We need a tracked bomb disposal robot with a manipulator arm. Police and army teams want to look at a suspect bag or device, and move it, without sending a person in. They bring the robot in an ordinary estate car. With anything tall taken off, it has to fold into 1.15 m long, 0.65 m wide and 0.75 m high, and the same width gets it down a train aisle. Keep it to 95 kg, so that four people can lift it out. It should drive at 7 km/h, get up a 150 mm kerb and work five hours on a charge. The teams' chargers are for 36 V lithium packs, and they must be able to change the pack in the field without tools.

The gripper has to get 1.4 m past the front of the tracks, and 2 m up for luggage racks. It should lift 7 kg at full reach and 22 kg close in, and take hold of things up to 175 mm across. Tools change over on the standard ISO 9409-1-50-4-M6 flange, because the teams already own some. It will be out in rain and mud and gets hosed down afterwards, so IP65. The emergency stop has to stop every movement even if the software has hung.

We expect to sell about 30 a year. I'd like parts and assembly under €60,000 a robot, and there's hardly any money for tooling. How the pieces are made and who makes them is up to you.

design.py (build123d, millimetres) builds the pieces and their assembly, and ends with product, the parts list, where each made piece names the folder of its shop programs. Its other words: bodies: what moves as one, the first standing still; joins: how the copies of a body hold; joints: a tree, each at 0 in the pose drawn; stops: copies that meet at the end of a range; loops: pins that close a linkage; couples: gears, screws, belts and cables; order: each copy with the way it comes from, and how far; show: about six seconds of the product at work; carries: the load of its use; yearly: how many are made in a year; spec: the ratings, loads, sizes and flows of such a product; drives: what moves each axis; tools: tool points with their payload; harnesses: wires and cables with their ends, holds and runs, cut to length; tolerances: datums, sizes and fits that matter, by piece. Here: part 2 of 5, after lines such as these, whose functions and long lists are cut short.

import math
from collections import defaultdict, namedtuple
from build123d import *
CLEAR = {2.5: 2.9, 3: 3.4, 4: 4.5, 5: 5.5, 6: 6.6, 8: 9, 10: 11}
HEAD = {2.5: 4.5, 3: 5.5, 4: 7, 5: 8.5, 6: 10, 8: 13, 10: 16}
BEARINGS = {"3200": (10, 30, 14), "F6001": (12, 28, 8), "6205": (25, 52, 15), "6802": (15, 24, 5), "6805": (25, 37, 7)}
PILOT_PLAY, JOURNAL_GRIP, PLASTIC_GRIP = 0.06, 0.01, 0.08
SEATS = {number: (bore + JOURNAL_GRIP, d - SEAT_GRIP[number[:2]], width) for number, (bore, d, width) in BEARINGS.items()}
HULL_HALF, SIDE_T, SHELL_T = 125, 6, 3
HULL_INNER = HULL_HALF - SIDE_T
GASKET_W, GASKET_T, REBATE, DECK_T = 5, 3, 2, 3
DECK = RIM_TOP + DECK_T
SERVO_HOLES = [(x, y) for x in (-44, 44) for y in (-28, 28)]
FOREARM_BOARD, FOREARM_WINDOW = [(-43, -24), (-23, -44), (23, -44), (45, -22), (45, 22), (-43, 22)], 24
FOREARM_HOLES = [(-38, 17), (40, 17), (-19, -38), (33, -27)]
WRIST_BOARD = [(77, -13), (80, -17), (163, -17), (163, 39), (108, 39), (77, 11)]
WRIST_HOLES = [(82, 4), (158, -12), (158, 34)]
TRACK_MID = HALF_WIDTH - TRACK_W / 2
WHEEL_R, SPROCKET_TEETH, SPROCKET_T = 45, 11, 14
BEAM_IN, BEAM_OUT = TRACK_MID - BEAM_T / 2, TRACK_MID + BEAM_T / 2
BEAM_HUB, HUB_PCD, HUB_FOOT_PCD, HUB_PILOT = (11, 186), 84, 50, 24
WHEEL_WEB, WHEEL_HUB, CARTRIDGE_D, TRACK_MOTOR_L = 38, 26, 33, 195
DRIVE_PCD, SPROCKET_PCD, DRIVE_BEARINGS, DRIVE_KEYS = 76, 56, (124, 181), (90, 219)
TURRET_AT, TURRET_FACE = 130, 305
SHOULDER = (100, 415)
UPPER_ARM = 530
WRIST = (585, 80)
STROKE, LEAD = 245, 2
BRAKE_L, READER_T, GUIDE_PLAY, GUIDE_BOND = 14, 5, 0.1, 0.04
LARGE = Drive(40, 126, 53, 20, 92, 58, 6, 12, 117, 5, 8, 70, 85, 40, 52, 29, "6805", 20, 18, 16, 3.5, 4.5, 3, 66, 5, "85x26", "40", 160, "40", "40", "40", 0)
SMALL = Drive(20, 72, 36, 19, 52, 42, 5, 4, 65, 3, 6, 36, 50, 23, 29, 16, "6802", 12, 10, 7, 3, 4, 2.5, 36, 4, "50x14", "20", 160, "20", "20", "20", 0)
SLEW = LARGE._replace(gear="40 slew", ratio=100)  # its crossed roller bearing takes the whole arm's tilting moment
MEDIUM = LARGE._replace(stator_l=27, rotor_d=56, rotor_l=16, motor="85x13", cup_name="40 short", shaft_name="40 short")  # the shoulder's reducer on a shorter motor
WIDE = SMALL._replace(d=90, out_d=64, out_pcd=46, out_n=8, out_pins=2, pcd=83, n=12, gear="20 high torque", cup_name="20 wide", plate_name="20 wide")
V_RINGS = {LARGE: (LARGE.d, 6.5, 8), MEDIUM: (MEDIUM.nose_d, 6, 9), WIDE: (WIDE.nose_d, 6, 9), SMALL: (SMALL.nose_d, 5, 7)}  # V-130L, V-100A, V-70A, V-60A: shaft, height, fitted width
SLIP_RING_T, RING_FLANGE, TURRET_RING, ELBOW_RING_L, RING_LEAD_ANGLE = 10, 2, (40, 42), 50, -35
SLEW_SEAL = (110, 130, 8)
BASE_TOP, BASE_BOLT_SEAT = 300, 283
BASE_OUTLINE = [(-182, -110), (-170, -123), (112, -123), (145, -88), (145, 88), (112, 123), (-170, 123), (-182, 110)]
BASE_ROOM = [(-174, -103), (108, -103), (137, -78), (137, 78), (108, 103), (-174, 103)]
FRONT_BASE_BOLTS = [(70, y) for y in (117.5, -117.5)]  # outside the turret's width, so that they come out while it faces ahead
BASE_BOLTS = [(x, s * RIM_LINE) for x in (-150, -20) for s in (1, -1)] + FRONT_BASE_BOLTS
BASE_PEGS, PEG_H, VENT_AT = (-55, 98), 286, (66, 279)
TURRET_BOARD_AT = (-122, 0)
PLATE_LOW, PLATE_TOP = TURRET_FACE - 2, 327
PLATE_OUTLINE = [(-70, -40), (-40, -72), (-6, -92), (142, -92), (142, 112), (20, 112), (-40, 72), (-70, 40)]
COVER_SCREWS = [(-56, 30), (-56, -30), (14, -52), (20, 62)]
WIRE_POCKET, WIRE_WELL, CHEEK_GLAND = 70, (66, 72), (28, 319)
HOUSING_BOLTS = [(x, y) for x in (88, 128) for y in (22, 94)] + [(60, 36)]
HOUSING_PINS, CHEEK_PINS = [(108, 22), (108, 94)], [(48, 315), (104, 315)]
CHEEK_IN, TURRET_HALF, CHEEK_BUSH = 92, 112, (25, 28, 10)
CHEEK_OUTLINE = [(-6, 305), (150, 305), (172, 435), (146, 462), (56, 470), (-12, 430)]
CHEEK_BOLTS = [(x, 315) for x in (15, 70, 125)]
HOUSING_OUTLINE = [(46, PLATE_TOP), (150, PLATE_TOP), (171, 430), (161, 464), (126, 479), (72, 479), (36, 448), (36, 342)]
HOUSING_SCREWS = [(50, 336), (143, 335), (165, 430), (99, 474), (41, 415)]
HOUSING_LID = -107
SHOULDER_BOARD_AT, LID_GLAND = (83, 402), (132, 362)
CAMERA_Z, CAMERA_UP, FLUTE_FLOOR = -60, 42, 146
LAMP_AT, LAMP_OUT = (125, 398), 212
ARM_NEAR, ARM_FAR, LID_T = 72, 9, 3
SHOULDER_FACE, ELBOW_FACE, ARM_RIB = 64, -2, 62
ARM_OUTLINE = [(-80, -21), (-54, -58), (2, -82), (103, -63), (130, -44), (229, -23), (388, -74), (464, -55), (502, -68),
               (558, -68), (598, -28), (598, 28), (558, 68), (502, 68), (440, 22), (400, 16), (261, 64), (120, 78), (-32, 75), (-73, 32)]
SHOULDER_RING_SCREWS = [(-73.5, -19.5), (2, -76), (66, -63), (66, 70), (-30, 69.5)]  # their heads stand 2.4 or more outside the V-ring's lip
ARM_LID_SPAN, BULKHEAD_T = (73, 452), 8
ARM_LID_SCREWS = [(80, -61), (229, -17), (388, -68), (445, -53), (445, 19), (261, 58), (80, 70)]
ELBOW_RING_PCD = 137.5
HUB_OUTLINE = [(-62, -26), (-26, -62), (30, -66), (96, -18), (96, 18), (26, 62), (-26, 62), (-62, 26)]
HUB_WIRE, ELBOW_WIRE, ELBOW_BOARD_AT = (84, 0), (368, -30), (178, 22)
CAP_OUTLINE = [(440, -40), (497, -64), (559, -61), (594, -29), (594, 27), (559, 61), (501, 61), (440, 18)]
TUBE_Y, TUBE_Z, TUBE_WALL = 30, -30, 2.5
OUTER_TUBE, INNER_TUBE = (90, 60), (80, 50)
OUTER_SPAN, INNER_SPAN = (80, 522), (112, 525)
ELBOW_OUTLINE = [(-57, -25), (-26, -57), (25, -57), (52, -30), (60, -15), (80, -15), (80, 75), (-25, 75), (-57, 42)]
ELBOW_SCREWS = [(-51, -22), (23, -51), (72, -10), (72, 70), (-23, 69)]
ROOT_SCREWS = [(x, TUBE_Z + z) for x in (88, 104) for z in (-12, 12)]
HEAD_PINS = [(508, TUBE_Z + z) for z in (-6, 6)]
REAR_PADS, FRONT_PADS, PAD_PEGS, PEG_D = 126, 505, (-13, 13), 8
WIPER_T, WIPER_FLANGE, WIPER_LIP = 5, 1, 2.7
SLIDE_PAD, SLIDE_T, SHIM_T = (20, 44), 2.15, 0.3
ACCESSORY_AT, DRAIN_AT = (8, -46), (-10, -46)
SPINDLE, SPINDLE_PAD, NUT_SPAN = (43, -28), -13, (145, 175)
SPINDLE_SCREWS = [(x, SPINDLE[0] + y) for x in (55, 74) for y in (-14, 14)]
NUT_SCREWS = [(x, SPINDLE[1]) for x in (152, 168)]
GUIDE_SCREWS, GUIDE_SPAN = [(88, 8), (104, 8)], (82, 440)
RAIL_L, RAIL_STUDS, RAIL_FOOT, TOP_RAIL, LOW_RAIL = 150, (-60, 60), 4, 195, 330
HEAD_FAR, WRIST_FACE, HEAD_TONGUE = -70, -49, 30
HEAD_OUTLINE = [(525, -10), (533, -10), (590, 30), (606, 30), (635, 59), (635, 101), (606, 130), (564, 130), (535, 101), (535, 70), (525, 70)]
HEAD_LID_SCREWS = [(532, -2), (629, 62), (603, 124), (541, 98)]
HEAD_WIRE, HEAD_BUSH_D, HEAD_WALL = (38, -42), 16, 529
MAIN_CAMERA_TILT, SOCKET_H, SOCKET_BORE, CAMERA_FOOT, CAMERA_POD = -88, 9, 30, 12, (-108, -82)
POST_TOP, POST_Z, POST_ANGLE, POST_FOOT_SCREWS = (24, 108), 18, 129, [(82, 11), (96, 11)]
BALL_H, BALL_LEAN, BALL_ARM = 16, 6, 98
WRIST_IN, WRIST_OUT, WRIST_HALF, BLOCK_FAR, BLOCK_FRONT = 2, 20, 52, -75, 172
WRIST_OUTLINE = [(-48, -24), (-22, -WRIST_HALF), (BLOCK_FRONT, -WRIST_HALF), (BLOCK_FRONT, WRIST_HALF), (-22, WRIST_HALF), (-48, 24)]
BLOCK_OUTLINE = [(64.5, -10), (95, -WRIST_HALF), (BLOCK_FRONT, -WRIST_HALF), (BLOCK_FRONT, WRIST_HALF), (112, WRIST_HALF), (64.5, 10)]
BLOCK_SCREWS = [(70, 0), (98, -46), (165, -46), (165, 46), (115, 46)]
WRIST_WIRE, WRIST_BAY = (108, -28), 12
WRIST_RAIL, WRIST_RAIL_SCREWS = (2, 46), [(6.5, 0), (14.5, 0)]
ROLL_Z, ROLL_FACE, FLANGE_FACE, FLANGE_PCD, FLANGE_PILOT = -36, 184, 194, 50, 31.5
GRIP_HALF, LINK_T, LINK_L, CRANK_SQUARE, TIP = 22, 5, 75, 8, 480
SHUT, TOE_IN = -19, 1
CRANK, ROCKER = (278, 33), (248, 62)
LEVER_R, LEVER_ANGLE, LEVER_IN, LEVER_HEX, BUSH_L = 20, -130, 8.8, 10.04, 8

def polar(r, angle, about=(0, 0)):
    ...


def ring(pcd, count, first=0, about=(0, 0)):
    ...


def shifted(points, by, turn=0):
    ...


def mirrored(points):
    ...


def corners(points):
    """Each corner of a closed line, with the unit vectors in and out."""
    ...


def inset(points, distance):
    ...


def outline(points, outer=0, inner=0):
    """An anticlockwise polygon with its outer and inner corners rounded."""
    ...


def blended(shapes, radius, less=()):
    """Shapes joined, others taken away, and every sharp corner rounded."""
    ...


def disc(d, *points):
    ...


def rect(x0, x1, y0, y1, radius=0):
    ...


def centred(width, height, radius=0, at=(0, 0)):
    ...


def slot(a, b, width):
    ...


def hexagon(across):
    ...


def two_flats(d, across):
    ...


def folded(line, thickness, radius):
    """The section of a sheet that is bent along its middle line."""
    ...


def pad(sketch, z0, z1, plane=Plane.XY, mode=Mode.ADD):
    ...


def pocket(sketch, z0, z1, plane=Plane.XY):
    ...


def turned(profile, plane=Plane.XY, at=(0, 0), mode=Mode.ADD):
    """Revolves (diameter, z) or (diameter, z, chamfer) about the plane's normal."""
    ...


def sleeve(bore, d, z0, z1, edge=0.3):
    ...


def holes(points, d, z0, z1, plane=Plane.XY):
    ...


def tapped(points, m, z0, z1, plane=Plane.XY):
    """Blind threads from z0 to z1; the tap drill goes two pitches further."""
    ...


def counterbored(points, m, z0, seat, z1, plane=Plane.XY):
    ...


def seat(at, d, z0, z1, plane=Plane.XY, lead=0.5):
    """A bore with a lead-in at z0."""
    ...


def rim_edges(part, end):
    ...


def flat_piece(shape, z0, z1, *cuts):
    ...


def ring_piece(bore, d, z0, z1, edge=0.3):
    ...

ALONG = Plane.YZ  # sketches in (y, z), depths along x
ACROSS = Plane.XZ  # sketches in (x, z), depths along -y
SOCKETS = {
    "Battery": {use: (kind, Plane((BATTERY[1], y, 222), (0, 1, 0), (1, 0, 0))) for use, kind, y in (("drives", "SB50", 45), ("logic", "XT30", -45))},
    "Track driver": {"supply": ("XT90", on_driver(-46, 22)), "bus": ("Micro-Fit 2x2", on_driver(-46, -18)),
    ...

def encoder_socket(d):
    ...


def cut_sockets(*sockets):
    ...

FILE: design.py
def make_wheel_axle():
    journal = SEATS["F6001"][0]
    with BuildPart() as part:
        turned([(0, -49), (8, -49, 1), (8, -WHEEL_WEB - 2), (6.2, -WHEEL_WEB - 2), (6.2, -WHEEL_WEB), (journal, -WHEEL_WEB, 0.3), (journal, WHEEL_WEB),
                (28, WHEEL_WEB), (28, 43), (14, 53), (0, 53)])
        for side in (1, -1):
            pocket(rect(-15, 15, side * 12, side * 15), WHEEL_WEB, 53)  # spanner flats
    return part.part


def make_beam_hub():
    with BuildPart() as part:
        turned([(0, HULL_HALF - 4), (HUB_PILOT, HULL_HALF - 4, 0.8), (HUB_PILOT, HULL_HALF), (96, HULL_HALF, 0.5), (96, BEAM_IN, 0.5),
                (72, BEAM_IN, 0.5), (72, HULL_HALF + 9), (0, HULL_HALF + 9)])
        holes(ring(HUB_FOOT_PCD, 6, 30), CLEAR[6], HULL_HALF, HULL_HALF + 9)
        tapped(ring(HUB_PCD, 6), 6, BEAM_IN, BEAM_IN - 14)
    return part.part


def make_hub_cap():
    with BuildPart() as part:
        turned([(68, 0, 0.5), (104, 0, 0.5), (104, 36, 3), (68.6, 36), (68.6, 35), (0, 35), (0, 30), (68, 30)])
        counterbored(ring(HUB_PCD, 6), 6, 36, 29, 0)
    return part.part


def make_hub_plate():
    return flat_piece(disc(68), 35, 36.5)


def make_beam_spacer():
    with BuildPart() as part:
        turned([(0, HULL_HALF), (34, HULL_HALF, 0.5), (34, BEAM_IN, 0.5), (0, BEAM_IN)])
        tapped([(0, 0)], 10, HULL_HALF, HULL_HALF + 23)
        tapped([(0, 0)], 10, BEAM_IN, BEAM_IN - 23)
        holes([(0, BEAM_IN - 45)], 8, -17, 17, ALONG)  # for a tommy bar
    return part.part


def make_drive_housing():
    (inner, outer), race = DRIVE_BEARINGS, SEATS["6205"][1]
    with BuildPart() as part:
        turned([(race, HULL_INNER + 0.5, 0.5), (60, HULL_INNER + 0.5, 0.5), (60, HULL_HALF), (92, HULL_HALF, 0.5), (92, 133, 0.5), (62, 133), (62, 205, 1),
                (race, 205, 0.8), (race, outer), (46, outer), (46, inner + 15), (race, inner + 15)])
        holes(ring(DRIVE_PCD, 4, 45), CLEAR[6], HULL_HALF, 133)
    return part.part


def make_drive_shaft():
    journal = SEATS["6205"][0]
    with BuildPart() as part:
        turned([(0, 60), (24.97, 60, 1), (24.97, 120), (31, 120), (31, DRIVE_BEARINGS[0]), (journal, DRIVE_BEARINGS[0]), (journal, 196),
                (24.97, 197), (24.97, 236, 1), (0, 236)])
        tapped([(0, 0)], 8, 236, 218)
        for z in DRIVE_KEYS:
            pocket(slot((0, z - 8.5), (0, z + 8.5), 7.97), 8.5, 13, ALONG)
    return part.part


def make_drive_sleeve():
    return ring_piece(25.2, 31, DRIVE_BEARINGS[0] + 15, DRIVE_BEARINGS[1])


def make_sprocket_hub():
    back, front = TRACK_MID - SPROCKET_T / 2, TRACK_MID + SPROCKET_T / 2
    with BuildPart() as part:
        turned([(25, 196, 0.5), (33, 196), (35, 198), (35, 211), (70, 211, 0.5), (70, back, 0.5), (40 - PILOT_PLAY, back), (40 - PILOT_PLAY, front, 0.5), (25, front, 0.5)])
        holes(ring(SPROCKET_PCD, 6), 6, 211, back)
        pocket(rect(0, 15.8, -4, 4), 196, front)
    return part.part


def make_shaft_washer():
    return ring_piece(CLEAR[8], 38, 0, 5, 0.5)


def make_track_motor():
    with BuildPart() as part:
        pad(centred(80, 80, 8), 41, HULL_INNER)
        turned([(0, 40), (70, 40), (70, 75), (76, 75), (76, 165), (68, 165), (68, TRACK_MOTOR_L, 3), (0, TRACK_MOTOR_L)], ALONG, (0, 80))
        holes([(0, 0)], 40.2, 50, HULL_INNER)
        holes(ring(DRIVE_PCD, 4, 45), 6, HULL_INNER - 14, HULL_INNER)
    return part.part


def make_track_motor_output():
    return flat_piece(disc(40), 50.2, 120, disc(25), rect(0, 15.8, -4, 4))


# ---------------------------------------------------------------- joint drives
def shaft_flats(drive, play=0):
    d = BEARINGS[drive.bearing][0]
    return two_flats(d + play, round(0.92 * d, 1) + play)


def reducer_case(d):
    with BuildPart() as part:
        turned([(d.out_d + 0.2, -2.5), (d.nose_d, -2.5, 0.5), (d.nose_d, -d.step), (d.d, -d.step, 0.5), (d.d, -d.length),
                (d.wave_d + 2, -d.length), (d.wave_d + 2, 12.4 - d.length), (d.out_d + 0.2, 12.4 - d.length)])
        holes(d.case_holes, CLEAR[d.m], -d.length, -d.step)
        holes(d.pin_holes, d.pin_d, -d.length, 8 - d.length)
    return part.part


def reducer_output(d):
    with BuildPart() as part:
        sleeve(d.tube_d + 0.1, d.out_d - PILOT_PLAY, 12.5 - d.length, 0, 0.5)
        holes(d.out_holes, d.out_m, -2 * d.out_m, 0)
        if d.out_pins:
            holes(d.out_pin_holes, d.out_m, -7, 0)
    return part.part


def wave_generator(d):
    return flat_piece(disc(d.wave_d), 2 - d.length, 12 - d.length, shaft_flats(d, 0.05))


def stator(d):
    return ring_piece(d.rotor_d + 1, d.stator_d - PILOT_PLAY, -d.stator_top - d.stator_l, -d.stator_top - 0.2)


def rotor(d):
    low = d.stator_top + (d.stator_l + d.rotor_l) / 2
    return ring_piece(BEARINGS[d.bearing][0] + 2.5 + PILOT_PLAY, d.rotor_d, -low, d.rotor_l - low)


def brake(d):
    with BuildPart() as part:
        sleeve(BEARINGS[d.bearing][0] + 9, d.brake_d - PILOT_PLAY, -BRAKE_L, 0)
        holes([(0, 0)], d.guide_d, -BRAKE_L, 4 - BRAKE_L)
        pocket(slot((d.lead_r, 0), (d.brake_d, 0), 7), -BRAKE_L, 0)  # way for the motor's leads
        holes(d.brake_holes, CLEAR[d.brake_m], -BRAKE_L, 0)
        holes(d.reader_holes, 2.5, -BRAKE_L, 6 - BRAKE_L)
    return part.part


def brake_hub(d):
    return flat_piece(disc(BEARINGS[d.bearing][0] + 8), 5 - BRAKE_L, -1, shaft_flats(d, 0.05))


def encoder(d):
    with BuildPart() as part:
        sleeve(d.tube_d + 13, d.reader_d, -READER_T, 0, 0)
        holes(d.reader_holes, CLEAR[2.5], -READER_T, 0)
        cut_sockets(encoder_socket(d))
    return part.part


def encoder_ring(d):
    return ring_piece(d.tube_d + 0.03, d.tube_d + 12, -READER_T, -1.5, 0)


def tube_guide(d):
    """Carries the free end of the wire tube, and centres the encoder on it. It is set in the brake with retaining compound, so its bore keeps its size."""
    bore, rim, pilot = d.tube_d + GUIDE_PLAY, d.guide_d - GUIDE_BOND, d.tube_d + 13 - 0.03
    with BuildPart() as part:
        turned([(bore, -1, 0.3), (pilot, -1, 0.3), (pilot, 0), (rim, 0), (rim, 4, 0.4), (bore, 4, 0.3)])
    return part.part


def make_slip_ring():
    with BuildPart() as part:
        sleeve(20.2, SMALL.reader_d, -SLIP_RING_T, 0)
        holes([(0, 0)], SMALL.tube_d + 13, -0.5, 0)
        holes(SMALL.reader_holes, CLEAR[2.5], -SLIP_RING_T, 0)
    return part.part


def make_slip_ring_rotor():
    stem = SMALL.tube_bore - PILOT_PLAY
    with BuildPart() as part:
        turned([(0, -SLIP_RING_T), (20, -SLIP_RING_T), (20, -0.5), (stem, -0.5), (stem, 8, 0.5), (0, 8)])
    return part.part


def ring_flange(d):
    pad(disc(d.reader_d), -RING_FLANGE, 0)
    holes([(0, 0)], d.tube_d + 13, -0.5, 0)
    holes(d.reader_holes, CLEAR[2.5], -RING_FLANGE, 0)


def make_turret_slip_ring():
    d, length = TURRET_RING
    with BuildPart() as part:
        ring_flange(SLEW)
        pad(disc(d), -length, -RING_FLANGE)
        holes([(0, 0)], 20.2, 2 - length, 0)
    return part.part


def make_turret_slip_ring_rotor():
    stem, low = SLEW.tube_bore - PILOT_PLAY, 2.2 - TURRET_RING[1]
    with BuildPart() as part:
        turned([(0, low), (20, low), (20, -0.5), (stem, -0.5), (stem, 8, 0.5), (0, 8)])
    return part.part


def make_elbow_slip_ring():  # the capsule stands inside the wire tube
    with BuildPart() as part:
        ring_flange(MEDIUM)
        pad(outline(shifted([(-8, -6), (30, -6), (30, 6), (-8, 6)], (0, 0), RING_LEAD_ANGLE), 1), -6.5, -RING_FLANGE)
        turned([(0, -0.5), (15.5, -0.5), (15.5, ELBOW_RING_L, 0.5), (8.2, ELBOW_RING_L), (8.2, 4), (0, 4)])
    return part.part


def make_elbow_slip_ring_rotor():
    collar, low = MEDIUM.tube_bore - PILOT_PLAY, ELBOW_RING_L + 0.2
    with BuildPart() as part:
        turned([(0, 4.2), (8, 4.2), (8, low), (collar, low), (collar, low + 8, 0.5), (0, low + 8)])
    return part.part


def joint_seal(d):
    shaft, height, width = V_RINGS[d]
    bore, rim = shaft - 1, shaft + 2 * height
    with BuildPart() as part:
        turned([(bore, -width), (rim - 2, -width), (rim - 2, -0.5 * width), (shaft + 4, -0.45 * width), (rim, -0.4), (rim - 1.5, 0.6), (bore, -0.35 * width)])
    return part.part


def make_slew_seal():
    shaft, outside, width = SLEW_SEAL
    return ring_piece(shaft - 0.6, outside, BASE_TOP - width, BASE_TOP)


def motor_cup(d):
    _, race, width = SEATS[d.bearing]
    top, ledge, floor = -d.length - d.plate, -d.stator_top - d.stator_l, -d.cup_floor - width - 0.2  # end float for the rotor
    with BuildPart() as part:
        turned([(d.stator_d, top, 0.3), (d.d, top, 0.3), (d.d, -d.seat, 0.3), (d.cup_d - PILOT_PLAY, -d.seat), (d.cup_d - PILOT_PLAY, -d.cup_end - 2, 0.5),
                (d.brake_d, -d.cup_end - 2, 0.3), (d.brake_d, -d.cup_end), (race - 3, -d.cup_end), (race - 3, floor), (race, floor), (race, -d.cup_floor, 0.3),
                (d.stator_d - 2, -d.cup_floor), (d.stator_d - 2, ledge), (d.stator_d, ledge)])
        holes(d.case_holes, CLEAR[d.m], -d.seat, top)
        holes(d.pin_holes, d.pin_d, -d.seat, top)
        holes(d.brake_holes, d.brake_m, -d.cup_end, -d.cup_floor)
        holes([(d.lead_r, 0)], 5.5, -d.cup_end, -d.cup_floor)
    return part.part


def bearing_plate(d):
    _, race, width = SEATS[d.bearing]
    top, back, boss = -d.length, -d.length - d.plate, -d.length - 1 - width
    with BuildPart() as part:
        turned([(race - 3, top + 1.5), (d.wave_d + 2 - PILOT_PLAY, top + 1.5, 0.3), (d.wave_d + 2 - PILOT_PLAY, top), (d.d, top, 0.3), (d.d, back, 0.3),
                (d.stator_d - PILOT_PLAY, back), (d.stator_d - PILOT_PLAY, back - 1, 0.3), (race + 4.5, back - 1), (race + 4.5, boss),
                (race, boss, 0.3), (race, top - 1), (race - 3, top - 1)])
        holes(d.case_holes, CLEAR[d.m], back, top)
        holes(d.pin_holes, d.pin_d, back, top)
    return part.part


def rotor_shaft(d):
    (bore, _, width), journal = BEARINGS[d.bearing], SEATS[d.bearing][0]
    top, shoulder, end = 12 - d.length, -d.length - 1 - width, 5 - d.brake_end
    with BuildPart() as part:
        turned([(d.shaft_bore, top), (journal, top, 0.3), (journal, shoulder), (bore + 2.5, shoulder), (bore + 2.5, -d.cup_floor),
                (journal, -d.cup_floor), (journal, end, 0.3), (d.shaft_bore, end)])
        for side in (1, -1):
            flat = rect(-bore, bore, side * round(0.92 * bore, 1) / 2, side * bore)
            pocket(flat, 2 - d.length, top)
            pocket(flat, end, -d.cup_end - 1)
    return part.part


def wire_tube(d):  # of centreless ground tube, eased at both mouths for the wires
    with BuildPart() as part:
        turned([(d.tube_bore, -d.end, 0.5), (d.tube_d, -d.end), (d.tube_d, -0.5), (d.tube_bore, -0.5, 0.5)])
    return part.part


def make_motor_cup_40():
    return motor_cup(LARGE)


def make_motor_cup_40_short():
    return motor_cup(MEDIUM)


def make_motor_cup_20_wide():
    return motor_cup(WIDE)


def make_motor_cup_20():
    return motor_cup(SMALL)


def make_bearing_plate_40():
    return bearing_plate(LARGE)


def make_bearing_plate_20_wide():
    return bearing_plate(WIDE)


def make_bearing_plate_20():
    return bearing_plate(SMALL)


def make_rotor_shaft_40():
    return rotor_shaft(LARGE)


def make_rotor_shaft_40_short():
    return rotor_shaft(MEDIUM)


def make_rotor_shaft_20():
    return rotor_shaft(SMALL)


def make_tube_guide_25():
    return tube_guide(LARGE)


def make_tube_guide_15():
    return tube_guide(SMALL)


def make_wire_tube_40():
    return wire_tube(LARGE)


def make_wire_tube_40_short():
    return wire_tube(MEDIUM)


def make_wire_tube_20():
    return wire_tube(SMALL)


# ---------------------------------------------------------------- turret
BASE_BAY = BASE_TOP - 10
HOUSING_NEAR = SHOULDER_FACE - LARGE.seat
_foot, _, _rise = corners(HOUSING_OUTLINE)[1]
CAMERA_FACE = Plane(_foot + _rise * CAMERA_UP + Vector(0, 0, CAMERA_Z), x_dir=_rise, z_dir=_rise.cross(Vector(0, 0, 1)))
BEZEL_SCREWS, SPARE_PORTS = ring(54, 4, 45), [(46, y) for y in (-22, 0, 22)]


def make_turret_base():
    well = TURRET_FACE - SLEW.seat
    with BuildPart() as part:
        pad(outline(BASE_OUTLINE, 4), DECK, BASE_TOP)
        for x, y in FRONT_BASE_BOLTS:
            pocket(slot((x, y), (x, 2 * y), 12), BASE_BOLT_SEAT, BASE_TOP)
        chamfer(rim_edges(part, -1), 2)
        pocket(outline(BASE_ROOM, 12), DECK, BASE_BAY)
        pocket(outline(inset(BASE_ROOM, -GASKET_W - 0.3), 12.3 + GASKET_W), DECK, DECK + REBATE)
        bay = [(-170, 50), (-64, 50), (-34, 76), (34, 76), (76, 40), (76, 20), (132, 20), (132, 75), (105, 99), (-170, 99)]
        for side in (bay, mirrored(bay)):
            pocket(outline(side, 10.5, 10.5), BASE_BAY, BASE_TOP - 4)
        pad(disc(SLEW.d + 12), well - 9, BASE_BAY)
        seat((0, 0), SLEW_SEAL[1], BASE_TOP, BASE_TOP - SLEW_SEAL[2])
        holes([(0, 0)], SLEW.d + 1, well, BASE_TOP)
        seat((0, 0), SLEW.cup_d, well, well - 9)
        holes(SLEW.case_holes, SLEW.m, well - 9, well)
        holes(SLEW.pin_holes, SLEW.pin_d, well - 6.5, well)
        counterbored(BASE_BOLTS, 6, BASE_TOP, BASE_BOLT_SEAT, DECK)
        tapped(shifted(SERVO_HOLES, TURRET_BOARD_AT, 90), 3, BASE_BAY, BASE_BAY + 6)
        for side in (1, -1):
            tapped([(x, PEG_H) for x in BASE_PEGS], 8, side * 123, side * 110, ACROSS)
        holes([VENT_AT], 12, 135, 145, ALONG)
    return part.part


def make_base_gasket():
    return flat_piece(outline(inset(BASE_ROOM, -GASKET_W), 12 + GASKET_W), DECK + REBATE - GASKET_T, DECK + REBATE, outline(BASE_ROOM, 12))


def make_arm_peg():
    with BuildPart() as part:
        turned([(CLEAR[8], 0), (24, 0, 0.5), (24, 50, 2), (14, 50), (14, 30), (CLEAR[8], 30)])
    return part.part


def make_vent():
    with BuildPart() as part:
        pad(hexagon(26), 0, 5)
        turned([(0, -8), (12, -8), (12, 0), (25, 0), (25, 16, 4), (0, 16)])
    return part.part


def make_turret_plate():
    floor = TURRET_FACE + 7
    with BuildPart() as part:
        pad(outline(PLATE_OUTLINE, 4), PLATE_LOW, PLATE_TOP)
        seat((0, 0), SLEW.out_d, PLATE_LOW, TURRET_FACE)
        pocket(blended([disc(SLEW_SEAL[0] + PILOT_PLAY)], 0, [disc(SLEW.nose_d - 1)]), PLATE_LOW, PLATE_LOW + 3)
        pocket(blended([disc(WIRE_POCKET), slot((0, 0), WIRE_WELL, 20)], 2), floor, PLATE_TOP)  # wire way
        pocket(slot((0, 0), WIRE_WELL, 28.3), PLATE_TOP - LID_T, PLATE_TOP)
        holes([CHEEK_GLAND], 10, CHEEK_IN, 8, ACROSS)
        pocket(rect(74, 134, -70, 4, 11), PLATE_LOW, PLATE_TOP - 8)
        holes(SLEW.out_holes, CLEAR[6], TURRET_FACE, floor)
        seat((0, 0), 18, floor, TURRET_FACE, lead=2)
        counterbored(HOUSING_BOLTS, 8, PLATE_LOW, PLATE_LOW + 10, PLATE_TOP)
        tapped(COVER_SCREWS, 4, PLATE_TOP, PLATE_TOP - 9)
        tapped(CHEEK_BOLTS, 6, CHEEK_IN, CHEEK_IN - 14, ACROSS)
        holes(CHEEK_PINS, 6, CHEEK_IN, CHEEK_IN - 7, ACROSS)
        holes(HOUSING_PINS, 6, PLATE_TOP - 7, PLATE_TOP)
    return part.part


def make_seal_sleeve():  # the slew seal runs on it
    return ring_piece(SLEW.nose_d + 2, SLEW_SEAL[0], BASE_TOP - SLEW_SEAL[2] - 1, PLATE_LOW + 3, 0.8)


def make_duct_lid():  # bonded in flush, so that cover and housing each seal on an unbroken face
    return flat_piece(slot((0, 0), WIRE_WELL, 28), PLATE_TOP - LID_T, PLATE_TOP, disc(WIRE_POCKET), disc(20, WIRE_WELL))


def make_turret_cover():
    shape = outline([(-66, -38), (-38, -69), (43, -69), (43, 80), (10, 80), (-38, 68), (-66, 38)], 4)
    return flat_piece(shape, PLATE_TOP, PLATE_TOP + LID_T, disc(CLEAR[4], *COVER_SCREWS))


def make_turret_cheek():
    with BuildPart() as part:
        pad(outline(CHEEK_OUTLINE, 4), CHEEK_IN, TURRET_HALF)
        chamfer(rim_edges(part, -1), 2)
        seat(SHOULDER, CHEEK_BUSH[1], CHEEK_IN, CHEEK_IN + CHEEK_BUSH[2] + 2)
        holes(CHEEK_PINS, 6, CHEEK_IN, CHEEK_IN + 7)
        pocket(outline([(6, 335), (140, 335), (146, 378), (72, 385), (56, 455), (2, 424)], 11, 11), CHEEK_IN, TURRET_HALF - 5)
        counterbored(CHEEK_BOLTS, 6, TURRET_HALF, TURRET_HALF - 7, CHEEK_IN)
        counterbored([LAMP_AT], 8, CHEEK_IN, -HOUSING_LID, TURRET_HALF)
        holes([CHEEK_GLAND], 8, CHEEK_IN, TURRET_HALF)
    return part.part


def make_shoulder_housing():
    wall = HOUSING_NEAR - 10
    room = blended([outline(inset(HOUSING_OUTLINE, 5))], 10.5, [rect(0, 200, 300, PLATE_TOP + 18), disc(10, *HOUSING_SCREWS[2:])])
    with BuildPart() as part:
        pad(outline(HOUSING_OUTLINE, 3), HOUSING_LID, ARM_FAR - LID_T - V_RINGS[LARGE][2])
        pad(disc(LARGE.d, SHOULDER), wall, HOUSING_NEAR)  # seat of the V-ring
        pocket(room, HOUSING_LID, wall)
        seat(SHOULDER, LARGE.cup_d, HOUSING_NEAR, wall)
        holes(shifted(LARGE.case_holes, SHOULDER), LARGE.m, wall, HOUSING_NEAR)
        holes(shifted(LARGE.pin_holes, SHOULDER, 90), LARGE.pin_d, HOUSING_NEAR - 6.5, HOUSING_NEAR)
        holes([(x, -y) for x, y in HOUSING_PINS], 6, -PLATE_TOP, -PLATE_TOP - 7, ACROSS)
        for _, aside in SPARE_PORTS:  # three flutes under the camera
            pocket(slot((PLATE_TOP - 5, CAMERA_Z + aside), (PLATE_TOP + 5, CAMERA_Z + aside), 11), FLUTE_FLOOR, 170, ALONG)
        tapped(HOUSING_SCREWS, 4, HOUSING_LID, HOUSING_LID + 10)
        tapped([(x, -y) for x, y in HOUSING_BOLTS], 8, -PLATE_TOP, -PLATE_TOP - 12.5, ACROSS)
        holes([(WIRE_WELL[0], -WIRE_WELL[1])], 20, -PLATE_TOP, -PLATE_TOP - 22, ACROSS)
        holes([(0, 0)], 24.5, -8, 0, CAMERA_FACE)
        holes(BEZEL_SCREWS[::3], 3, -6, 0, CAMERA_FACE)
        tapped(BEZEL_SCREWS[1:3], 3, 0, -6, CAMERA_FACE)
        holes(SPARE_PORTS, 6, -7, 0, CAMERA_FACE)
    return part.part


def make_shoulder_lid():
    return flat_piece(outline(HOUSING_OUTLINE, 3), -TURRET_HALF, HOUSING_LID, disc(CLEAR[4], *HOUSING_SCREWS),
                      disc(CLEAR[8], LAMP_AT), disc(8, LID_GLAND), disc(3, *shifted(SERVO_HOLES, SHOULDER_BOARD_AT, 90)))


def make_camera_bezel():
    with BuildPart() as part:
        turned([(44.4, 0), (63, 0), (63, 9, 1), (46, 9), (40, 6), (40, 5), (44.4, 5)])
        counterbored(BEZEL_SCREWS, 3, 9, 5.5, 0)
    return part.part


def make_drive_camera():
    with BuildPart() as part:
        turned([(0, -18), (24, -18), (24, 0), (44, 0), (44, 5), (26, 5), (22, 3), (12, 3), (8, 4.5), (0, 5)])
    return part.part


def make_blanking_plug():
    with BuildPart() as part:
        turned([(0, -5), (5.9, -5), (5.9, 0), (11, 0), (11, 2.5, 1.2), (0, 2.5)])
    return part.part


def make_lamp_foot():
    with BuildPart() as part:
        turned([(CLEAR[8], 0), (44, 0, 0.5), (44, 20), (36, 28), (CLEAR[8], 28)])
    return part.part


def make_lamp_knuckle():
    return ring_piece(CLEAR[8], 44, 28, 40, 1)


def make_lamp():
    stalk = TURRET_HALF + 40 - LAMP_OUT
    with BuildPart() as part:
        pad(centred(58, 58, 14), -26, 28, ALONG)
        chamfer(part.faces().sort_by(Axis.X)[0].edges(), 6)
        pocket(centred(42, 42, 8), 24, 28, ALONG)
        turned([(0, stalk), (36, stalk), (36, stalk + 14), (26, stalk + 20), (26, -27), (0, -27)])
        holes([(0, 0)], 8, stalk, stalk + 20)
    return part.part


def make_lamp_lens():
    with BuildPart() as part:
        pad(centred(41.8, 41.8, 8), 24, 27.5, ALONG)
        turned([(0, 27.5), (34, 27.5), (12, 25), (8, 26.5), (0, 27)], ALONG, mode=Mode.SUBTRACT)
    return part.part


# ---------------------------------------------------------------- upper arm
ELBOW = (UPPER_ARM, 0)
HUB_SCREWS, HUB_PINS, CAP_SCREWS = ring(108, 4, 45), ring(108, 2, 90), ring(108, 4, 45, ELBOW)
ELBOW_SEAT = ELBOW_FACE + MEDIUM.seat
ELBOW_RING_SCREWS = [(460, -50), (459, 28), *ring(ELBOW_RING_PCD, 8, -112.5, ELBOW)[:6]]
ARM_SCREWS = SHOULDER_RING_SCREWS + ARM_LID_SCREWS + ELBOW_RING_SCREWS


def make_upper_arm():
    bulkheads = [centred(BULKHEAD_T, 200, 0, (x, 0)) for x in ARM_LID_SPAN]  # the covers meet and seal on them
    room = blended([outline(inset(ARM_OUTLINE, 4))], 7.5, [disc(10, *ARM_SCREWS), *bulkheads])
    bays = ([(102, -48), (126, -38), (126, 68), (102, 68)], [(142, -34), (214, -19), (214, 60), (142, 68)],
            [(230, -8), (250, -14), (375, -58), (418, -54), (418, 6), (392, 9), (258, 50), (230, 54)])
    with BuildPart() as part:
        pad(outline(ARM_OUTLINE, 4, 12), ARM_FAR, ARM_NEAR)
        chamfer(rim_edges(part, -1), 2)
        pocket(room, ARM_FAR, ELBOW_SEAT)
        pocket(blended([room], 0, [rect(ARM_LID_SPAN[1], 700, -100, 100)]), ELBOW_SEAT, ARM_RIB)
        for bay in bays:  # ribs stand between the bays
            pocket(outline(bay, 10.5, 10.5), ARM_RIB, ARM_NEAR - 3.5)
        seat((0, 0), LARGE.out_d, ARM_RIB, SHOULDER_FACE)
        holes(LARGE.out_holes, CLEAR[6], SHOULDER_FACE, ARM_NEAR)
        seat((0, 0), 18, ARM_NEAR, SHOULDER_FACE, lead=2)
        holes([HUB_WIRE], 13, ARM_RIB, ARM_NEAR)
        holes([ELBOW_WIRE], 24, ARM_RIB, ARM_NEAR)
        seat(ELBOW, MEDIUM.cup_d, ELBOW_SEAT, ARM_NEAR)
        holes(shifted(MEDIUM.case_holes, ELBOW), MEDIUM.m, ELBOW_SEAT, ARM_NEAR)
        holes(shifted(MEDIUM.pin_holes, ELBOW), MEDIUM.pin_d, ELBOW_SEAT, ELBOW_SEAT + 6.5)
        holes(HUB_PINS, 6, ARM_NEAR - 7, ARM_NEAR)
        tapped(ARM_SCREWS, 4, ARM_FAR, ARM_FAR + 9)
        holes(HUB_SCREWS, 4, ARM_RIB, ARM_NEAR)
        holes(CAP_SCREWS, 4, ELBOW_SEAT, ARM_NEAR)
        tapped(shifted(SERVO_HOLES, ELBOW_BOARD_AT), 3, ARM_RIB, ARM_RIB + 6)
    return part.part


def arm_cover(start, end, screws, *openings):
    return flat_piece(outline(ARM_OUTLINE, 4, 12), ARM_FAR - LID_T, ARM_FAR,
                      rect(-200, start + 0.2, -100, 100), rect(end - 0.2, 700, -100, 100), disc(CLEAR[4], *screws), *openings)


def make_shoulder_ring():
    return arm_cover(-100, ARM_LID_SPAN[0], SHOULDER_RING_SCREWS, disc(LARGE.d + 2))


def make_upper_arm_lid():  # opens on the elbow's board and wires while the arm stays whole
    return arm_cover(*ARM_LID_SPAN, ARM_LID_SCREWS)


def make_elbow_ring():
    return arm_cover(ARM_LID_SPAN[1], 600, ELBOW_RING_SCREWS, disc(MEDIUM.nose_d + 2, ELBOW))


def make_shoulder_hub():
    top, journal, end = CHEEK_IN - 2, CHEEK_BUSH[0] - 0.1, CHEEK_IN + CHEEK_BUSH[2]
    with BuildPart() as part:
        pad(outline(HUB_OUTLINE, 6), ARM_NEAR, top)
        chamfer(rim_edges(part, -1), 2)
        turned([(0, top), (journal, top), (journal, end, 0.5), (0, end)])  # floats endwise in its bush
        pocket(blended([disc(88), slot((0, 0), HUB_WIRE, 16)], 6), ARM_NEAR, top - 3)  # wire way
        holes(HUB_PINS, 6, ARM_NEAR, ARM_NEAR + 7)
        counterbored(HUB_SCREWS, 4, top, top - 5, ARM_NEAR)
    return part.part


def make_elbow_cap():
    crease, top, duct_end = ARM_NEAR + 29, ARM_NEAR + 49, (470, -18)
    face = [(462, -30), (502, -47), (553, -45), (578, -22), (578, 20), (553, 45), (505, 45), (462, 14)]
    with BuildPart() as part:
        pad(outline(CAP_OUTLINE, 8), ARM_NEAR, crease)
        loft([Pos(0, 0, crease) * outline(CAP_OUTLINE, 8), Pos(0, 0, top) * outline(face, 8)], ruled=True)
        loft([Pos(0, 0, z) * slot(ELBOW_WIRE, duct_end, width) for z, width in ((ARM_NEAR, 38), (ARM_NEAR + 22, 30))], ruled=True)
        for y, x0, x1 in ((-27, 490, 562), (-9, 472, 570), (9, 472, 570), (27, 498, 560)):
            pad(slot((x0, y), (x1, y), 7), top, top + 2)
        pocket(outline(inset(CAP_OUTLINE, 3), 5), ARM_NEAR, crease - 1)
        loft([Pos(0, 0, crease - 1) * outline(inset(CAP_OUTLINE, 3), 5), Pos(0, 0, top - 2.5) * outline(inset(face, 2), 5)], ruled=True, mode=Mode.SUBTRACT)
        pocket(slot(ELBOW_WIRE, duct_end, 25), ARM_NEAR, ARM_NEAR + 19.5)
        for x, y in CAP_SCREWS:
            pad(slot((x, y), (x + math.copysign(8, UPPER_ARM - x), math.copysign(53, y) - 1.5), 13), ARM_NEAR, crease)
        counterbored(CAP_SCREWS, 4, top + 2, crease - 2, ARM_NEAR)
    return part.part


# ---------------------------------------------------------------- forearm
TUBE_TOP, TUBE_LOW = TUBE_Y + OUTER_TUBE[0] / 2, TUBE_Y - OUTER_TUBE[0] / 2
TUBE_FAR = TUBE_Z - OUTER_TUBE[1] / 2
GUIDE_T, ELBOW_LIP = 1.5, ARM_FAR - LID_T - V_RINGS[MEDIUM][2]
PAD_HOLES = [(0, peg) for peg in PAD_PEGS]
GUIDE_LINE = [(14, SPINDLE_PAD - GUIDE_T / 2), (-2.5, SPINDLE_PAD - GUIDE_T / 2), (-2.5, -40.5), (66, -40.5)]


def tube_section(size, less=0, radius=0):
    return centred(size[0] - 2 * less, size[1] - 2 * less, radius, (TUBE_Y, TUBE_Z))

def make_elbow_housing():
    root, end = OUTER_SPAN[0], INNER_SPAN[0]
    room = blended([outline([*inset(ELBOW_OUTLINE, 4)[:4], (56, -4), (140, -4), (140, 64), (44, 64), (30, 71), *inset(ELBOW_OUTLINE, 4)[-2:]])], 7.5,
                   [disc(10, *ELBOW_SCREWS[:2], ELBOW_SCREWS[-1])])
    with BuildPart() as part:
        pad(outline(ELBOW_OUTLINE, 0, 12), TUBE_FAR, 0)
        pad(tube_section(OUTER_TUBE, TUBE_WALL + 0.15, 2), root, end, ALONG)  # milled to suit the lot of tube
        pocket(room, TUBE_FAR, SPINDLE_PAD)
        holes([(0, 0)], 76, SPINDLE_PAD, -9)
        seat((0, 0), MEDIUM.out_d, 0, ELBOW_FACE)
        pocket(blended([disc(MEDIUM.nose_d + 30)], 0, [disc(MEDIUM.nose_d - 1.5)]), ELBOW_LIP, 0)  # the V-ring's lip runs here
        holes([ACCESSORY_AT], 16, -TUBE_TOP, 5 - TUBE_TOP, ACROSS)
        holes(MEDIUM.out_holes, CLEAR[6], -9, ELBOW_FACE)
        seat((0, 0), FOREARM_WINDOW, -9, ELBOW_FACE, lead=2)
        holes([DRAIN_AT], 12, -ELBOW_OUTLINE[1][1], -ELBOW_OUTLINE[1][1] - 5, ACROSS)
        tapped(FOREARM_HOLES, 3, SPINDLE_PAD, SPINDLE_PAD + 6)
        tapped(ELBOW_SCREWS, 4, TUBE_FAR, TUBE_FAR + 9)
        tapped(SPINDLE_SCREWS, 4, SPINDLE_PAD, SPINDLE_PAD + 7)
        tapped(GUIDE_SCREWS, 3, SPINDLE_PAD, SPINDLE_PAD + 6)
        holes(ROOT_SCREWS, 5, -TUBE_TOP, -TUBE_LOW, ACROSS)
    return part.part


def make_elbow_lid():
    return flat_piece(outline(ELBOW_OUTLINE, 1, 12), TUBE_FAR - LID_T, TUBE_FAR, disc(CLEAR[4], *ELBOW_SCREWS))


def pad_holes(x):
    holes([(x, TUBE_Z + peg) for peg in PAD_PEGS], PEG_D, -TUBE_TOP, -TUBE_LOW, ACROSS)
    holes([(x, TUBE_Y + peg) for peg in PAD_PEGS], PEG_D, TUBE_FAR, 0)


def make_outer_tube():
    with BuildPart() as part:
        pad(tube_section(OUTER_TUBE, 0, 2), *OUTER_SPAN, ALONG)
        pocket(tube_section(OUTER_TUBE, TUBE_WALL), *OUTER_SPAN, ALONG)
        pad_holes(FRONT_PADS)
        holes(ROOT_SCREWS, CLEAR[5], -TUBE_TOP, -TUBE_LOW, ACROSS)
        holes(NUT_SCREWS, 8.5, -TUBE_TOP, -TUBE_Y, ACROSS)  # ways for the driver, shut by the rail
        holes([(TOP_RAIL + x, TUBE_Z) for x in RAIL_STUDS], 4, -TUBE_TOP, -TUBE_Y, ACROSS)
        holes([(LOW_RAIL + x, TUBE_Z) for x in RAIL_STUDS], 4, -TUBE_Y, -TUBE_LOW, ACROSS)
    return part.part


def make_inner_tube():
    with BuildPart() as part:
        pad(tube_section(INNER_TUBE, 0, 2), *INNER_SPAN, ALONG)
        pocket(tube_section(INNER_TUBE, TUBE_WALL), *INNER_SPAN, ALONG)
        pad_holes(REAR_PADS)
        holes(HEAD_PINS, 6, -TUBE_TOP, -TUBE_LOW, ACROSS)
        holes(NUT_SCREWS, CLEAR[4], -TUBE_TOP, -TUBE_Y, ACROSS)
    return part.part


def make_slide_pad():  # bears on the middle of the tubes' walls
    with BuildPart() as part:
        pad(centred(*SLIDE_PAD, 3), SHIM_T, SHIM_T + SLIDE_T)
        chamfer(rim_edges(part, -1), 0.5)
        pad(disc(PEG_D + PLASTIC_GRIP, *PAD_HOLES), -2.2, SHIM_T)
    return part.part


def make_mouth_pad():  # slides out at the tube's mouth once its two pegs are drawn
    with BuildPart() as part:
        pad(centred(*SLIDE_PAD, 3), SHIM_T, SHIM_T + SLIDE_T)
        chamfer(rim_edges(part, -1), 0.5)
        holes(PAD_HOLES, PEG_D + 0.2, 0, TUBE_WALL)
    return part.part


def make_pad_shim():  # picked from 0.1 to 0.6 to take up the tubes' tolerance and the pads' wear
    return flat_piece(centred(*SLIDE_PAD, 3), 0, SHIM_T, disc(PEG_D + 0.3, *PAD_HOLES))


def make_pad_peg():
    with BuildPart() as part:
        turned([(0, -4.5), (PEG_D + PLASTIC_GRIP, -4.5, 0.4), (PEG_D + PLASTIC_GRIP, 0), (11, 0), (11, 1.5, 0.5), (0, 1.5)])
    return part.part


def make_tube_wiper():  # a moulded lip seal, bonded into the outer tube's mouth
    def band(grow, z):
        return Pos(0, 0, z) * centred(INNER_TUBE[0] + 2 * grow, INNER_TUBE[1] + 2 * grow, 2 + grow)

    with BuildPart() as part:
        pad(centred(OUTER_TUBE[0] - 2 * TUBE_WALL, OUTER_TUBE[1] - 2 * TUBE_WALL, 0.5), -WIPER_T, 0)
        pad(centred(*OUTER_TUBE, 2), 0, WIPER_FLANGE)
        loft([band(2.2, WIPER_FLANGE), band(0.4, WIPER_LIP)], ruled=True)
        loft([band(1, -WIPER_T), band(1, WIPER_FLANGE / 2), band(-0.4, WIPER_LIP)], ruled=True, mode=Mode.SUBTRACT)
    return part.part


def make_drain_vent():  # at the forearm's lowest point: the telescope breathes through it, and condensate runs out
    with BuildPart() as part:
        pad(hexagon(17), 0, 3)
        turned([(0, -4), (12, -4), (12, 0), (16, 0), (16, 7, 2), (0, 7)])
    return part.part


RAIL_H = 9.5
RAIL_SIDE = [(7.8, 0), (7.8, 3.4), (10.6, 6.2), (10.6, 6.7), (7.8, RAIL_H)]  # MIL-STD-1913 rail
RAIL_SECTION = RAIL_SIDE + [(-y, z) for y, z in reversed(RAIL_SIDE)]


def stud_wells(top):
    holes([(x, 0) for x in RAIL_STUDS], CLEAR[4], 0, top)
    holes([(x, 0) for x in RAIL_STUDS], 11.5, RAIL_FOOT, top)


def make_accessory_rail():
    with BuildPart() as part:
        pad(outline(RAIL_SECTION), -RAIL_L / 2, RAIL_L / 2, ALONG)
        for x in range(-50, 51, 10):
            pocket(centred(5.3, 24, 0, (x, 0)), RAIL_H - 3, RAIL_H)
        stud_wells(RAIL_H)
    return part.part


def make_rest_pad():
    with BuildPart() as part:
        pad(outline([(-RAIL_L / 2, 0), (RAIL_L / 2, 0), (RAIL_L / 2 - 6, 12), (6 - RAIL_L / 2, 12)], 1), -26, 26, ACROSS)
        for y in (-14, 14):
            pocket(centred(RAIL_L, 6, 0, (0, y)), 8, 12)
        stud_wells(12)
    return part.part


def make_spindle_motor():
    y, z = SPINDLE
    with BuildPart() as part:
        pad(rect(49, 80, y - 19, y + 19, 2), SPINDLE_PAD, SPINDLE_PAD - 29)
        pad(disc(28, SPINDLE), -14, 49, ALONG)
        holes([SPINDLE], 12.1, 66, 80, ALONG)
        holes(SPINDLE_SCREWS, CLEAR[4], SPINDLE_PAD, SPINDLE_PAD - 29)
        cut_sockets(*SOCKETS["Spindle motor"].values())
    return part.part


def make_lead_screw():
    stop = NUT_SPAN[1] + STROKE
    with BuildPart() as part:
        turned([(0, 66.1), (12, 66.1), (12, stop), (18, stop), (18, stop + 5, 1), (0, stop + 5)], ALONG, SPINDLE)
    return part.part


def make_lead_nut():
    top = TUBE_Y + INNER_TUBE[0] / 2 - TUBE_WALL
    with BuildPart() as part:
        pad(rect(SPINDLE[0] - 12, top, SPINDLE[1] - 11, SPINDLE[1] + 11, 2), *NUT_SPAN, ALONG)
        holes([SPINDLE], 12.1, *NUT_SPAN, ALONG)
        holes(NUT_SCREWS, 4, -top, 10 - top, ACROSS)
    return part.part


def make_wire_guide():  # keeps the loop of wires off the lead screw
    with BuildPart() as part:
        pad(folded(GUIDE_LINE, GUIDE_T, 1.5), *GUIDE_SPAN, ALONG)
        pocket(rect(0, INNER_SPAN[0] + 2, 62, TUBE_TOP), TUBE_FAR, TUBE_Z)
        pocket(rect(372, 404, 4, 24, 6), TUBE_FAR, TUBE_Z)  # the wires cross to the loop's side
        holes(GUIDE_SCREWS, 7, TUBE_FAR, TUBE_Z)
        holes(GUIDE_SCREWS, CLEAR[3], SPINDLE_PAD - GUIDE_T, SPINDLE_PAD)
    return part.part


# ---------------------------------------------------------------- wrist
WRIST_CAP_SCREWS, WRIST_CAP_H = ring(77, 5, 22), 35
WRIST_SEAT, HEAD_FLOOR = WRIST_FACE + WIDE.seat, WRIST_FACE - 6
ROLL_SEAT = ROLL_FACE - SMALL.seat
SOCKET_SCREWS = ring(43, 3, 45)
HEAD_SOCKET = Plane((Vector(HEAD_OUTLINE[7]) + Vector(HEAD_OUTLINE[8])) / 2 + Vector(0, 0, -62), x_dir=(1, 1, 0), z_dir=(-1, 1, 0))
WRIST_CROWN = Plane((Vector(WRIST_OUTLINE[4]) + Vector(WRIST_OUTLINE[5])) / 2, x_dir=(0, 0, 1), z_dir=corners(WRIST_OUTLINE)[4][2].cross(Vector(0, 0, 1)))
POST_FACE = Plane((*POST_TOP, POST_Z), x_dir=(*polar(1, POST_ANGLE - 90), 0), z_dir=(*polar(1, POST_ANGLE), 0))


def make_wrist_head():
    end, keel = INNER_SPAN[1], [(HEAD_WALL, 4), (546, 4)]
    plug_bay = blended([outline([*keel, *inset(HEAD_OUTLINE, 4)[2:9], (539, 70), (HEAD_WALL, 60)])], 5.5, [disc(10, *HEAD_LID_SCREWS[1:])])
    with BuildPart() as part:
        pad(outline(HEAD_OUTLINE, 0, 8), HEAD_FAR, 0)
        pad(tube_section(INNER_TUBE, TUBE_WALL + 0.15, 2), end - HEAD_TONGUE, end, ALONG)  # milled to suit the lot of tube
        pocket(rect(end - 50, end - 1, 1, 59, 7.5), HEAD_FAR, 0)
        seat(WRIST, WIDE.d + 3, 0, WRIST_FACE + 2)
        seat(WRIST, WIDE.out_d, WRIST_FACE + 2, WRIST_FACE)
        pocket(plug_bay, HEAD_FAR, HEAD_FLOOR)
        pocket(outline([*keel, (572, 23), (HEAD_WALL, 66)], 7.5), HEAD_FLOOR, -4)
        holes([HEAD_WIRE], HEAD_BUSH_D, end - 1, HEAD_WALL, ALONG)
        holes([(0, 0)], 8, -5, 0, HEAD_SOCKET)
        holes(shifted(WIDE.out_holes, WRIST), CLEAR[WIDE.out_m], HEAD_FLOOR, WRIST_FACE)
        holes(shifted(WIDE.out_pin_holes, WRIST), WIDE.out_m, HEAD_FLOOR, WRIST_FACE)
        seat(WRIST, HEAD_BUSH_D, HEAD_FLOOR, WRIST_FACE, lead=2)  # the wrist's plug passes it
        tapped(HEAD_LID_SCREWS, 4, HEAD_FAR, HEAD_FAR + 9)
        holes(HEAD_PINS, 6, -TUBE_TOP, -TUBE_LOW, ACROSS)
    return part.part


def make_cable_bush():  # closed round the cable once its plugs are through the hole
    grip = HEAD_BUSH_D + PLASTIC_GRIP
    with BuildPart() as part:
        turned([(5.6, -7, 1), (grip, -7, 1), (grip, 0), (18, 0), (18, 2), (5.6, 2, 1)])
    return part.part


def make_head_socket():  # M8 socket
    with BuildPart() as part:
        pad(hexagon(13), 0, 2.5)
        turned([(0, -5), (8, -5), (8, 0), (12.8, 0), (12.8, 10), (0, 10)])
        cut_sockets(*SOCKETS["Head socket"].values())
    return part.part


def make_head_lid():
    return flat_piece(outline(HEAD_OUTLINE, 1, 8), HEAD_FAR - LID_T, HEAD_FAR, disc(CLEAR[4], *HEAD_LID_SCREWS, *shifted(SOCKET_SCREWS, WRIST)))


def make_camera_socket():
    with BuildPart() as part:
        sleeve(SOCKET_BORE, 56, -SOCKET_H, 0, 0.5)
        holes(SOCKET_SCREWS, 4, -SOCKET_H, 0)
        holes([(0, -SOCKET_H / 2)], 5, 0, 28, ALONG)
    return part.part


def make_main_camera_base():  # the camera's own tilt drive turns it on this foot
    with BuildPart() as part:
        turned([(20, -CAMERA_FOOT), (56, -CAMERA_FOOT), (56, -SOCKET_H), (SOCKET_BORE - PILOT_PLAY, -SOCKET_H), (SOCKET_BORE - PILOT_PLAY, -0.5, 0.5), (20, -0.5)])
        pad(rect(CAMERA_POD[1] - 5, -24, -11, 11), 0.5 - CAMERA_FOOT, -SOCKET_H)
        pad(rect(*CAMERA_POD, -13, 13, 3), -26, 0)
        cut_sockets(*SOCKETS["Main camera base"].values())
    return part.part


def make_main_camera():
    with BuildPart() as part:
        pad(outline([(-66, -26), (-58, -35), (70, -35), (70, 35), (-66, 35)], 5), -73, -CAMERA_FOOT)
        pocket(outline([(-70, -76), (-24, -76), (-36, -52), (-70, -52)]), -40, 40, ACROSS)
        chamfer(rim_edges(part, -1), 2)
        pad(disc(20 - PILOT_PLAY), -CAMERA_FOOT, -1)
        pocket(centred(54, 50, 10, (0, -42)), 66, 70, ALONG)
    return part.part


def make_main_camera_window():
    with BuildPart() as part:
        pad(centred(53.8, 49.8, 10, (0, -42)), 66, 69, ALONG)
    return part.part


def make_main_camera_cap():
    with BuildPart() as part:
        turned([(0, -73), (62, -73), (62, -84, 4), (0, -84)], at=(18, 0))
    return part.part


def make_post_foot():  # on the wrist, so that the camera keeps the jaws in view at every pitch
    front, back = (polar(9, POST_ANGLE + turn, POST_TOP) for turn in (-90, 90))
    toe = WRIST_HALF + 7
    with BuildPart() as part:
        pad(outline([(54, WRIST_HALF), (103, WRIST_HALF), (103, toe), (72, toe), front, back], 0, 5.5), POST_Z - 13, POST_Z + 9)
        pocket(slot(*(polar(-down, POST_ANGLE, POST_TOP) for down in (22, 54)), 11), 0, 2 * POST_Z)
        holes(POST_FOOT_SCREWS, CLEAR[4], -toe, -WRIST_HALF, ACROSS)
        tapped([(0, 0)], 6, 0, -10, POST_FACE)
    return part.part


BALL = Pos(0, 0, BALL_H) * Rot(BALL_LEAN, 0, 0)


def make_ball_arm():
    knob = Plane(BALL * Location(ALONG))
    with BuildPart() as part:
        turned([(0, -9), (6, -9), (6, 0), (22, 0), (22, 4), (11, 8), (11, BALL_H + 4), (0, BALL_H + 4)])
        turned([(0, -2), (14, -2), (26, 4), (26, 32), (21, 36), (21, 48), (26, 52), (26, 82), (11, 88), (11, 93), (20, 96), (20, BALL_ARM),
                (6, BALL_ARM), (6, BALL_ARM + 7), (0, BALL_ARM + 7)], Plane(BALL))
        pad(disc(8, (0, 42)), 0, 24, knob)
        pad(centred(7, 34, 3, (0, 42)), 20, 32, knob)
    return part.part


def make_gripper_camera():
    with BuildPart() as part:
        pad(outline([(-14, 0), (12, 0), (34, 12), (9, 54), (-29, 32)], 5), -19, 19, ACROSS)
        holes([(0, 0)], 18, -3, 1, Plane((23, 0, 6), z_dir=(12, 0, -22)))
        holes([(0, 0)], 6, 0, 9)
    return part.part


def make_wrist_plate():
    with BuildPart() as part:
        pad(outline(WRIST_OUTLINE, 4), WRIST_IN, WRIST_OUT)
        chamfer(rim_edges(part, -1), 2)
        pad(disc(WIDE.d + 1), WRIST_SEAT, WRIST_IN)
        seat((0, 0), WIDE.cup_d, WRIST_SEAT, WRIST_OUT)
        tapped(WIDE.case_holes, WIDE.m, WRIST_SEAT, WRIST_SEAT + 8)
        holes(WIDE.pin_holes, WIDE.pin_d, WRIST_SEAT, WRIST_SEAT + 6.5)
        pocket(blended([outline([(0, -47), (86, -47), (61, -12), (61, 12), (90, 38), (0, 38)])], 5.5, [disc(WIDE.d + 5)]), WRIST_IN, WRIST_OUT - 5)  # lightening
        tapped(WRIST_RAIL_SCREWS, 3, 0, -7, WRIST_CROWN)
        tapped(POST_FOOT_SCREWS, 4, -WRIST_HALF, 10 - WRIST_HALF, ACROSS)
        pocket(outline(inset([WRIST_BOARD[0], (96, -39), (163, -39), *WRIST_BOARD[3:]], -1.5), 3.2), WRIST_IN, WRIST_BAY)
        pocket(outline([(88, -26), (97, -38), (152, -38), (152, 38), (110, 38), (88, 18)], 5.5), WRIST_BAY, WRIST_OUT - 4)
        tapped(WRIST_HOLES, 3, WRIST_BAY, WRIST_BAY + 5.2)
        holes([WRIST_WIRE], 15, WRIST_IN, WRIST_OUT)
        counterbored(BLOCK_SCREWS, 4, WRIST_OUT, WRIST_OUT - 5, WRIST_IN)
        tapped(WRIST_CAP_SCREWS, 3, WRIST_OUT, WRIST_OUT - 8)
    return part.part


def make_wrist_rail():  # for a lamp or a pointer
    with BuildPart() as part:
        pad(outline(RAIL_SECTION), *WRIST_RAIL, ALONG)
        for x in (26, 36):
            pocket(centred(5.3, 24, 0, (x, 0)), RAIL_H - 3, RAIL_H)
        counterbored(WRIST_RAIL_SCREWS, 3, RAIL_H, RAIL_FOOT, 0)
    return part.part


def make_wrist_cap():
    top, ledge = WRIST_OUT + WRIST_CAP_H, WRIST_OUT + WRIST_CAP_H - 10
    with BuildPart() as part:
        turned([(0, WRIST_OUT), (88, WRIST_OUT), (88, ledge, 2), (68, ledge), (58, top), (0, top)])
        loft([Pos(0, 0, z) * slot((0, 0), WRIST_WIRE, width) for z, width in ((WRIST_OUT, 28), (WRIST_OUT + 21, 22))], ruled=True)
        for ends in zip(ring(50, 5, 58), ring(78, 5, 58)):
            pad(slot(*ends, 4), ledge, top - 1)  # ribs between the screws
        turned([(0, WRIST_OUT), (66, WRIST_OUT), (66, ledge - 3), (55, top - 2.5), (0, top - 2.5)], mode=Mode.SUBTRACT)
        pocket(slot((0, 0), WRIST_WIRE, 17), WRIST_OUT, WRIST_OUT + 18.5)
        holes(WRIST_CAP_SCREWS, CLEAR[3], WRIST_OUT, top)
    return part.part


def make_wrist_block():
    axis = (0, ROLL_Z)
    with BuildPart() as part:
        pad(outline(BLOCK_OUTLINE, 4), BLOCK_FAR, WRIST_IN)
        pocket(outline([(75, -16), (92, -39), (116, -48), (ROLL_SEAT - 9, -48), (ROLL_SEAT - 9, 42), (107, 42), (75, 14)], 8), BLOCK_FAR, WRIST_IN)
        seat(axis, SMALL.d + 1, BLOCK_FRONT, ROLL_SEAT, ALONG)
        seat(axis, SMALL.cup_d, ROLL_SEAT, ROLL_SEAT - 9, ALONG)
        holes(shifted(SMALL.case_holes, axis), SMALL.m, ROLL_SEAT - 9, ROLL_SEAT, ALONG)
        holes(shifted(SMALL.pin_holes, axis), SMALL.pin_d, ROLL_SEAT - 6.5, ROLL_SEAT, ALONG)
        holes([(x, y) for x in (140, 153) for y in (-44.5, 44.5)], 10, BLOCK_FAR, WRIST_IN - 4)  # lightening
        tapped(BLOCK_SCREWS, 4, WRIST_IN, WRIST_IN - 14)
        tapped(BLOCK_SCREWS, 4, BLOCK_FAR, BLOCK_FAR + 9)
    return part.part


def make_wrist_lid():
    return flat_piece(outline(BLOCK_OUTLINE, 4), BLOCK_FAR - LID_T, BLOCK_FAR, disc(CLEAR[4], *BLOCK_SCREWS))


def make_tool_flange():  # ISO 9409-1-50-4-M6
    face, skirt = FLANGE_FACE - ROLL_FACE, BLOCK_FRONT + 1 - ROLL_FACE
    with BuildPart() as part:
        turned([(20, 0), (SMALL.out_d, 0), (SMALL.out_d, -2, 0.3), (SMALL.nose_d + 12, -2), (SMALL.nose_d + 12, skirt), (78, skirt, 0.5), (78, face, 2),
                (FLANGE_PILOT, face, 0.3), (FLANGE_PILOT, face - 5), (20, face - 5, 1)])
        holes(SMALL.out_holes, CLEAR[5], 0, face)
        for at in SMALL.out_holes:  # the screws' heads lie in slots that open into the pilot, which centres on four lands
            pocket(slot((0, 0), at, HEAD[5] + 1), 4, face)
        holes(ring(FLANGE_PCD, 4, 45), 6, -2, face)
        holes([(FLANGE_PCD / 2, 0)], 6, face - 8, face)
    return part.part


# ---------------------------------------------------------------- gripper
CRANK_PIN, ROCKER_PIN = polar(LINK_L, SHUT, CRANK), polar(LINK_L, SHUT, ROCKER)
JAW_ROOM = GRIP_HALF - BUSH_L
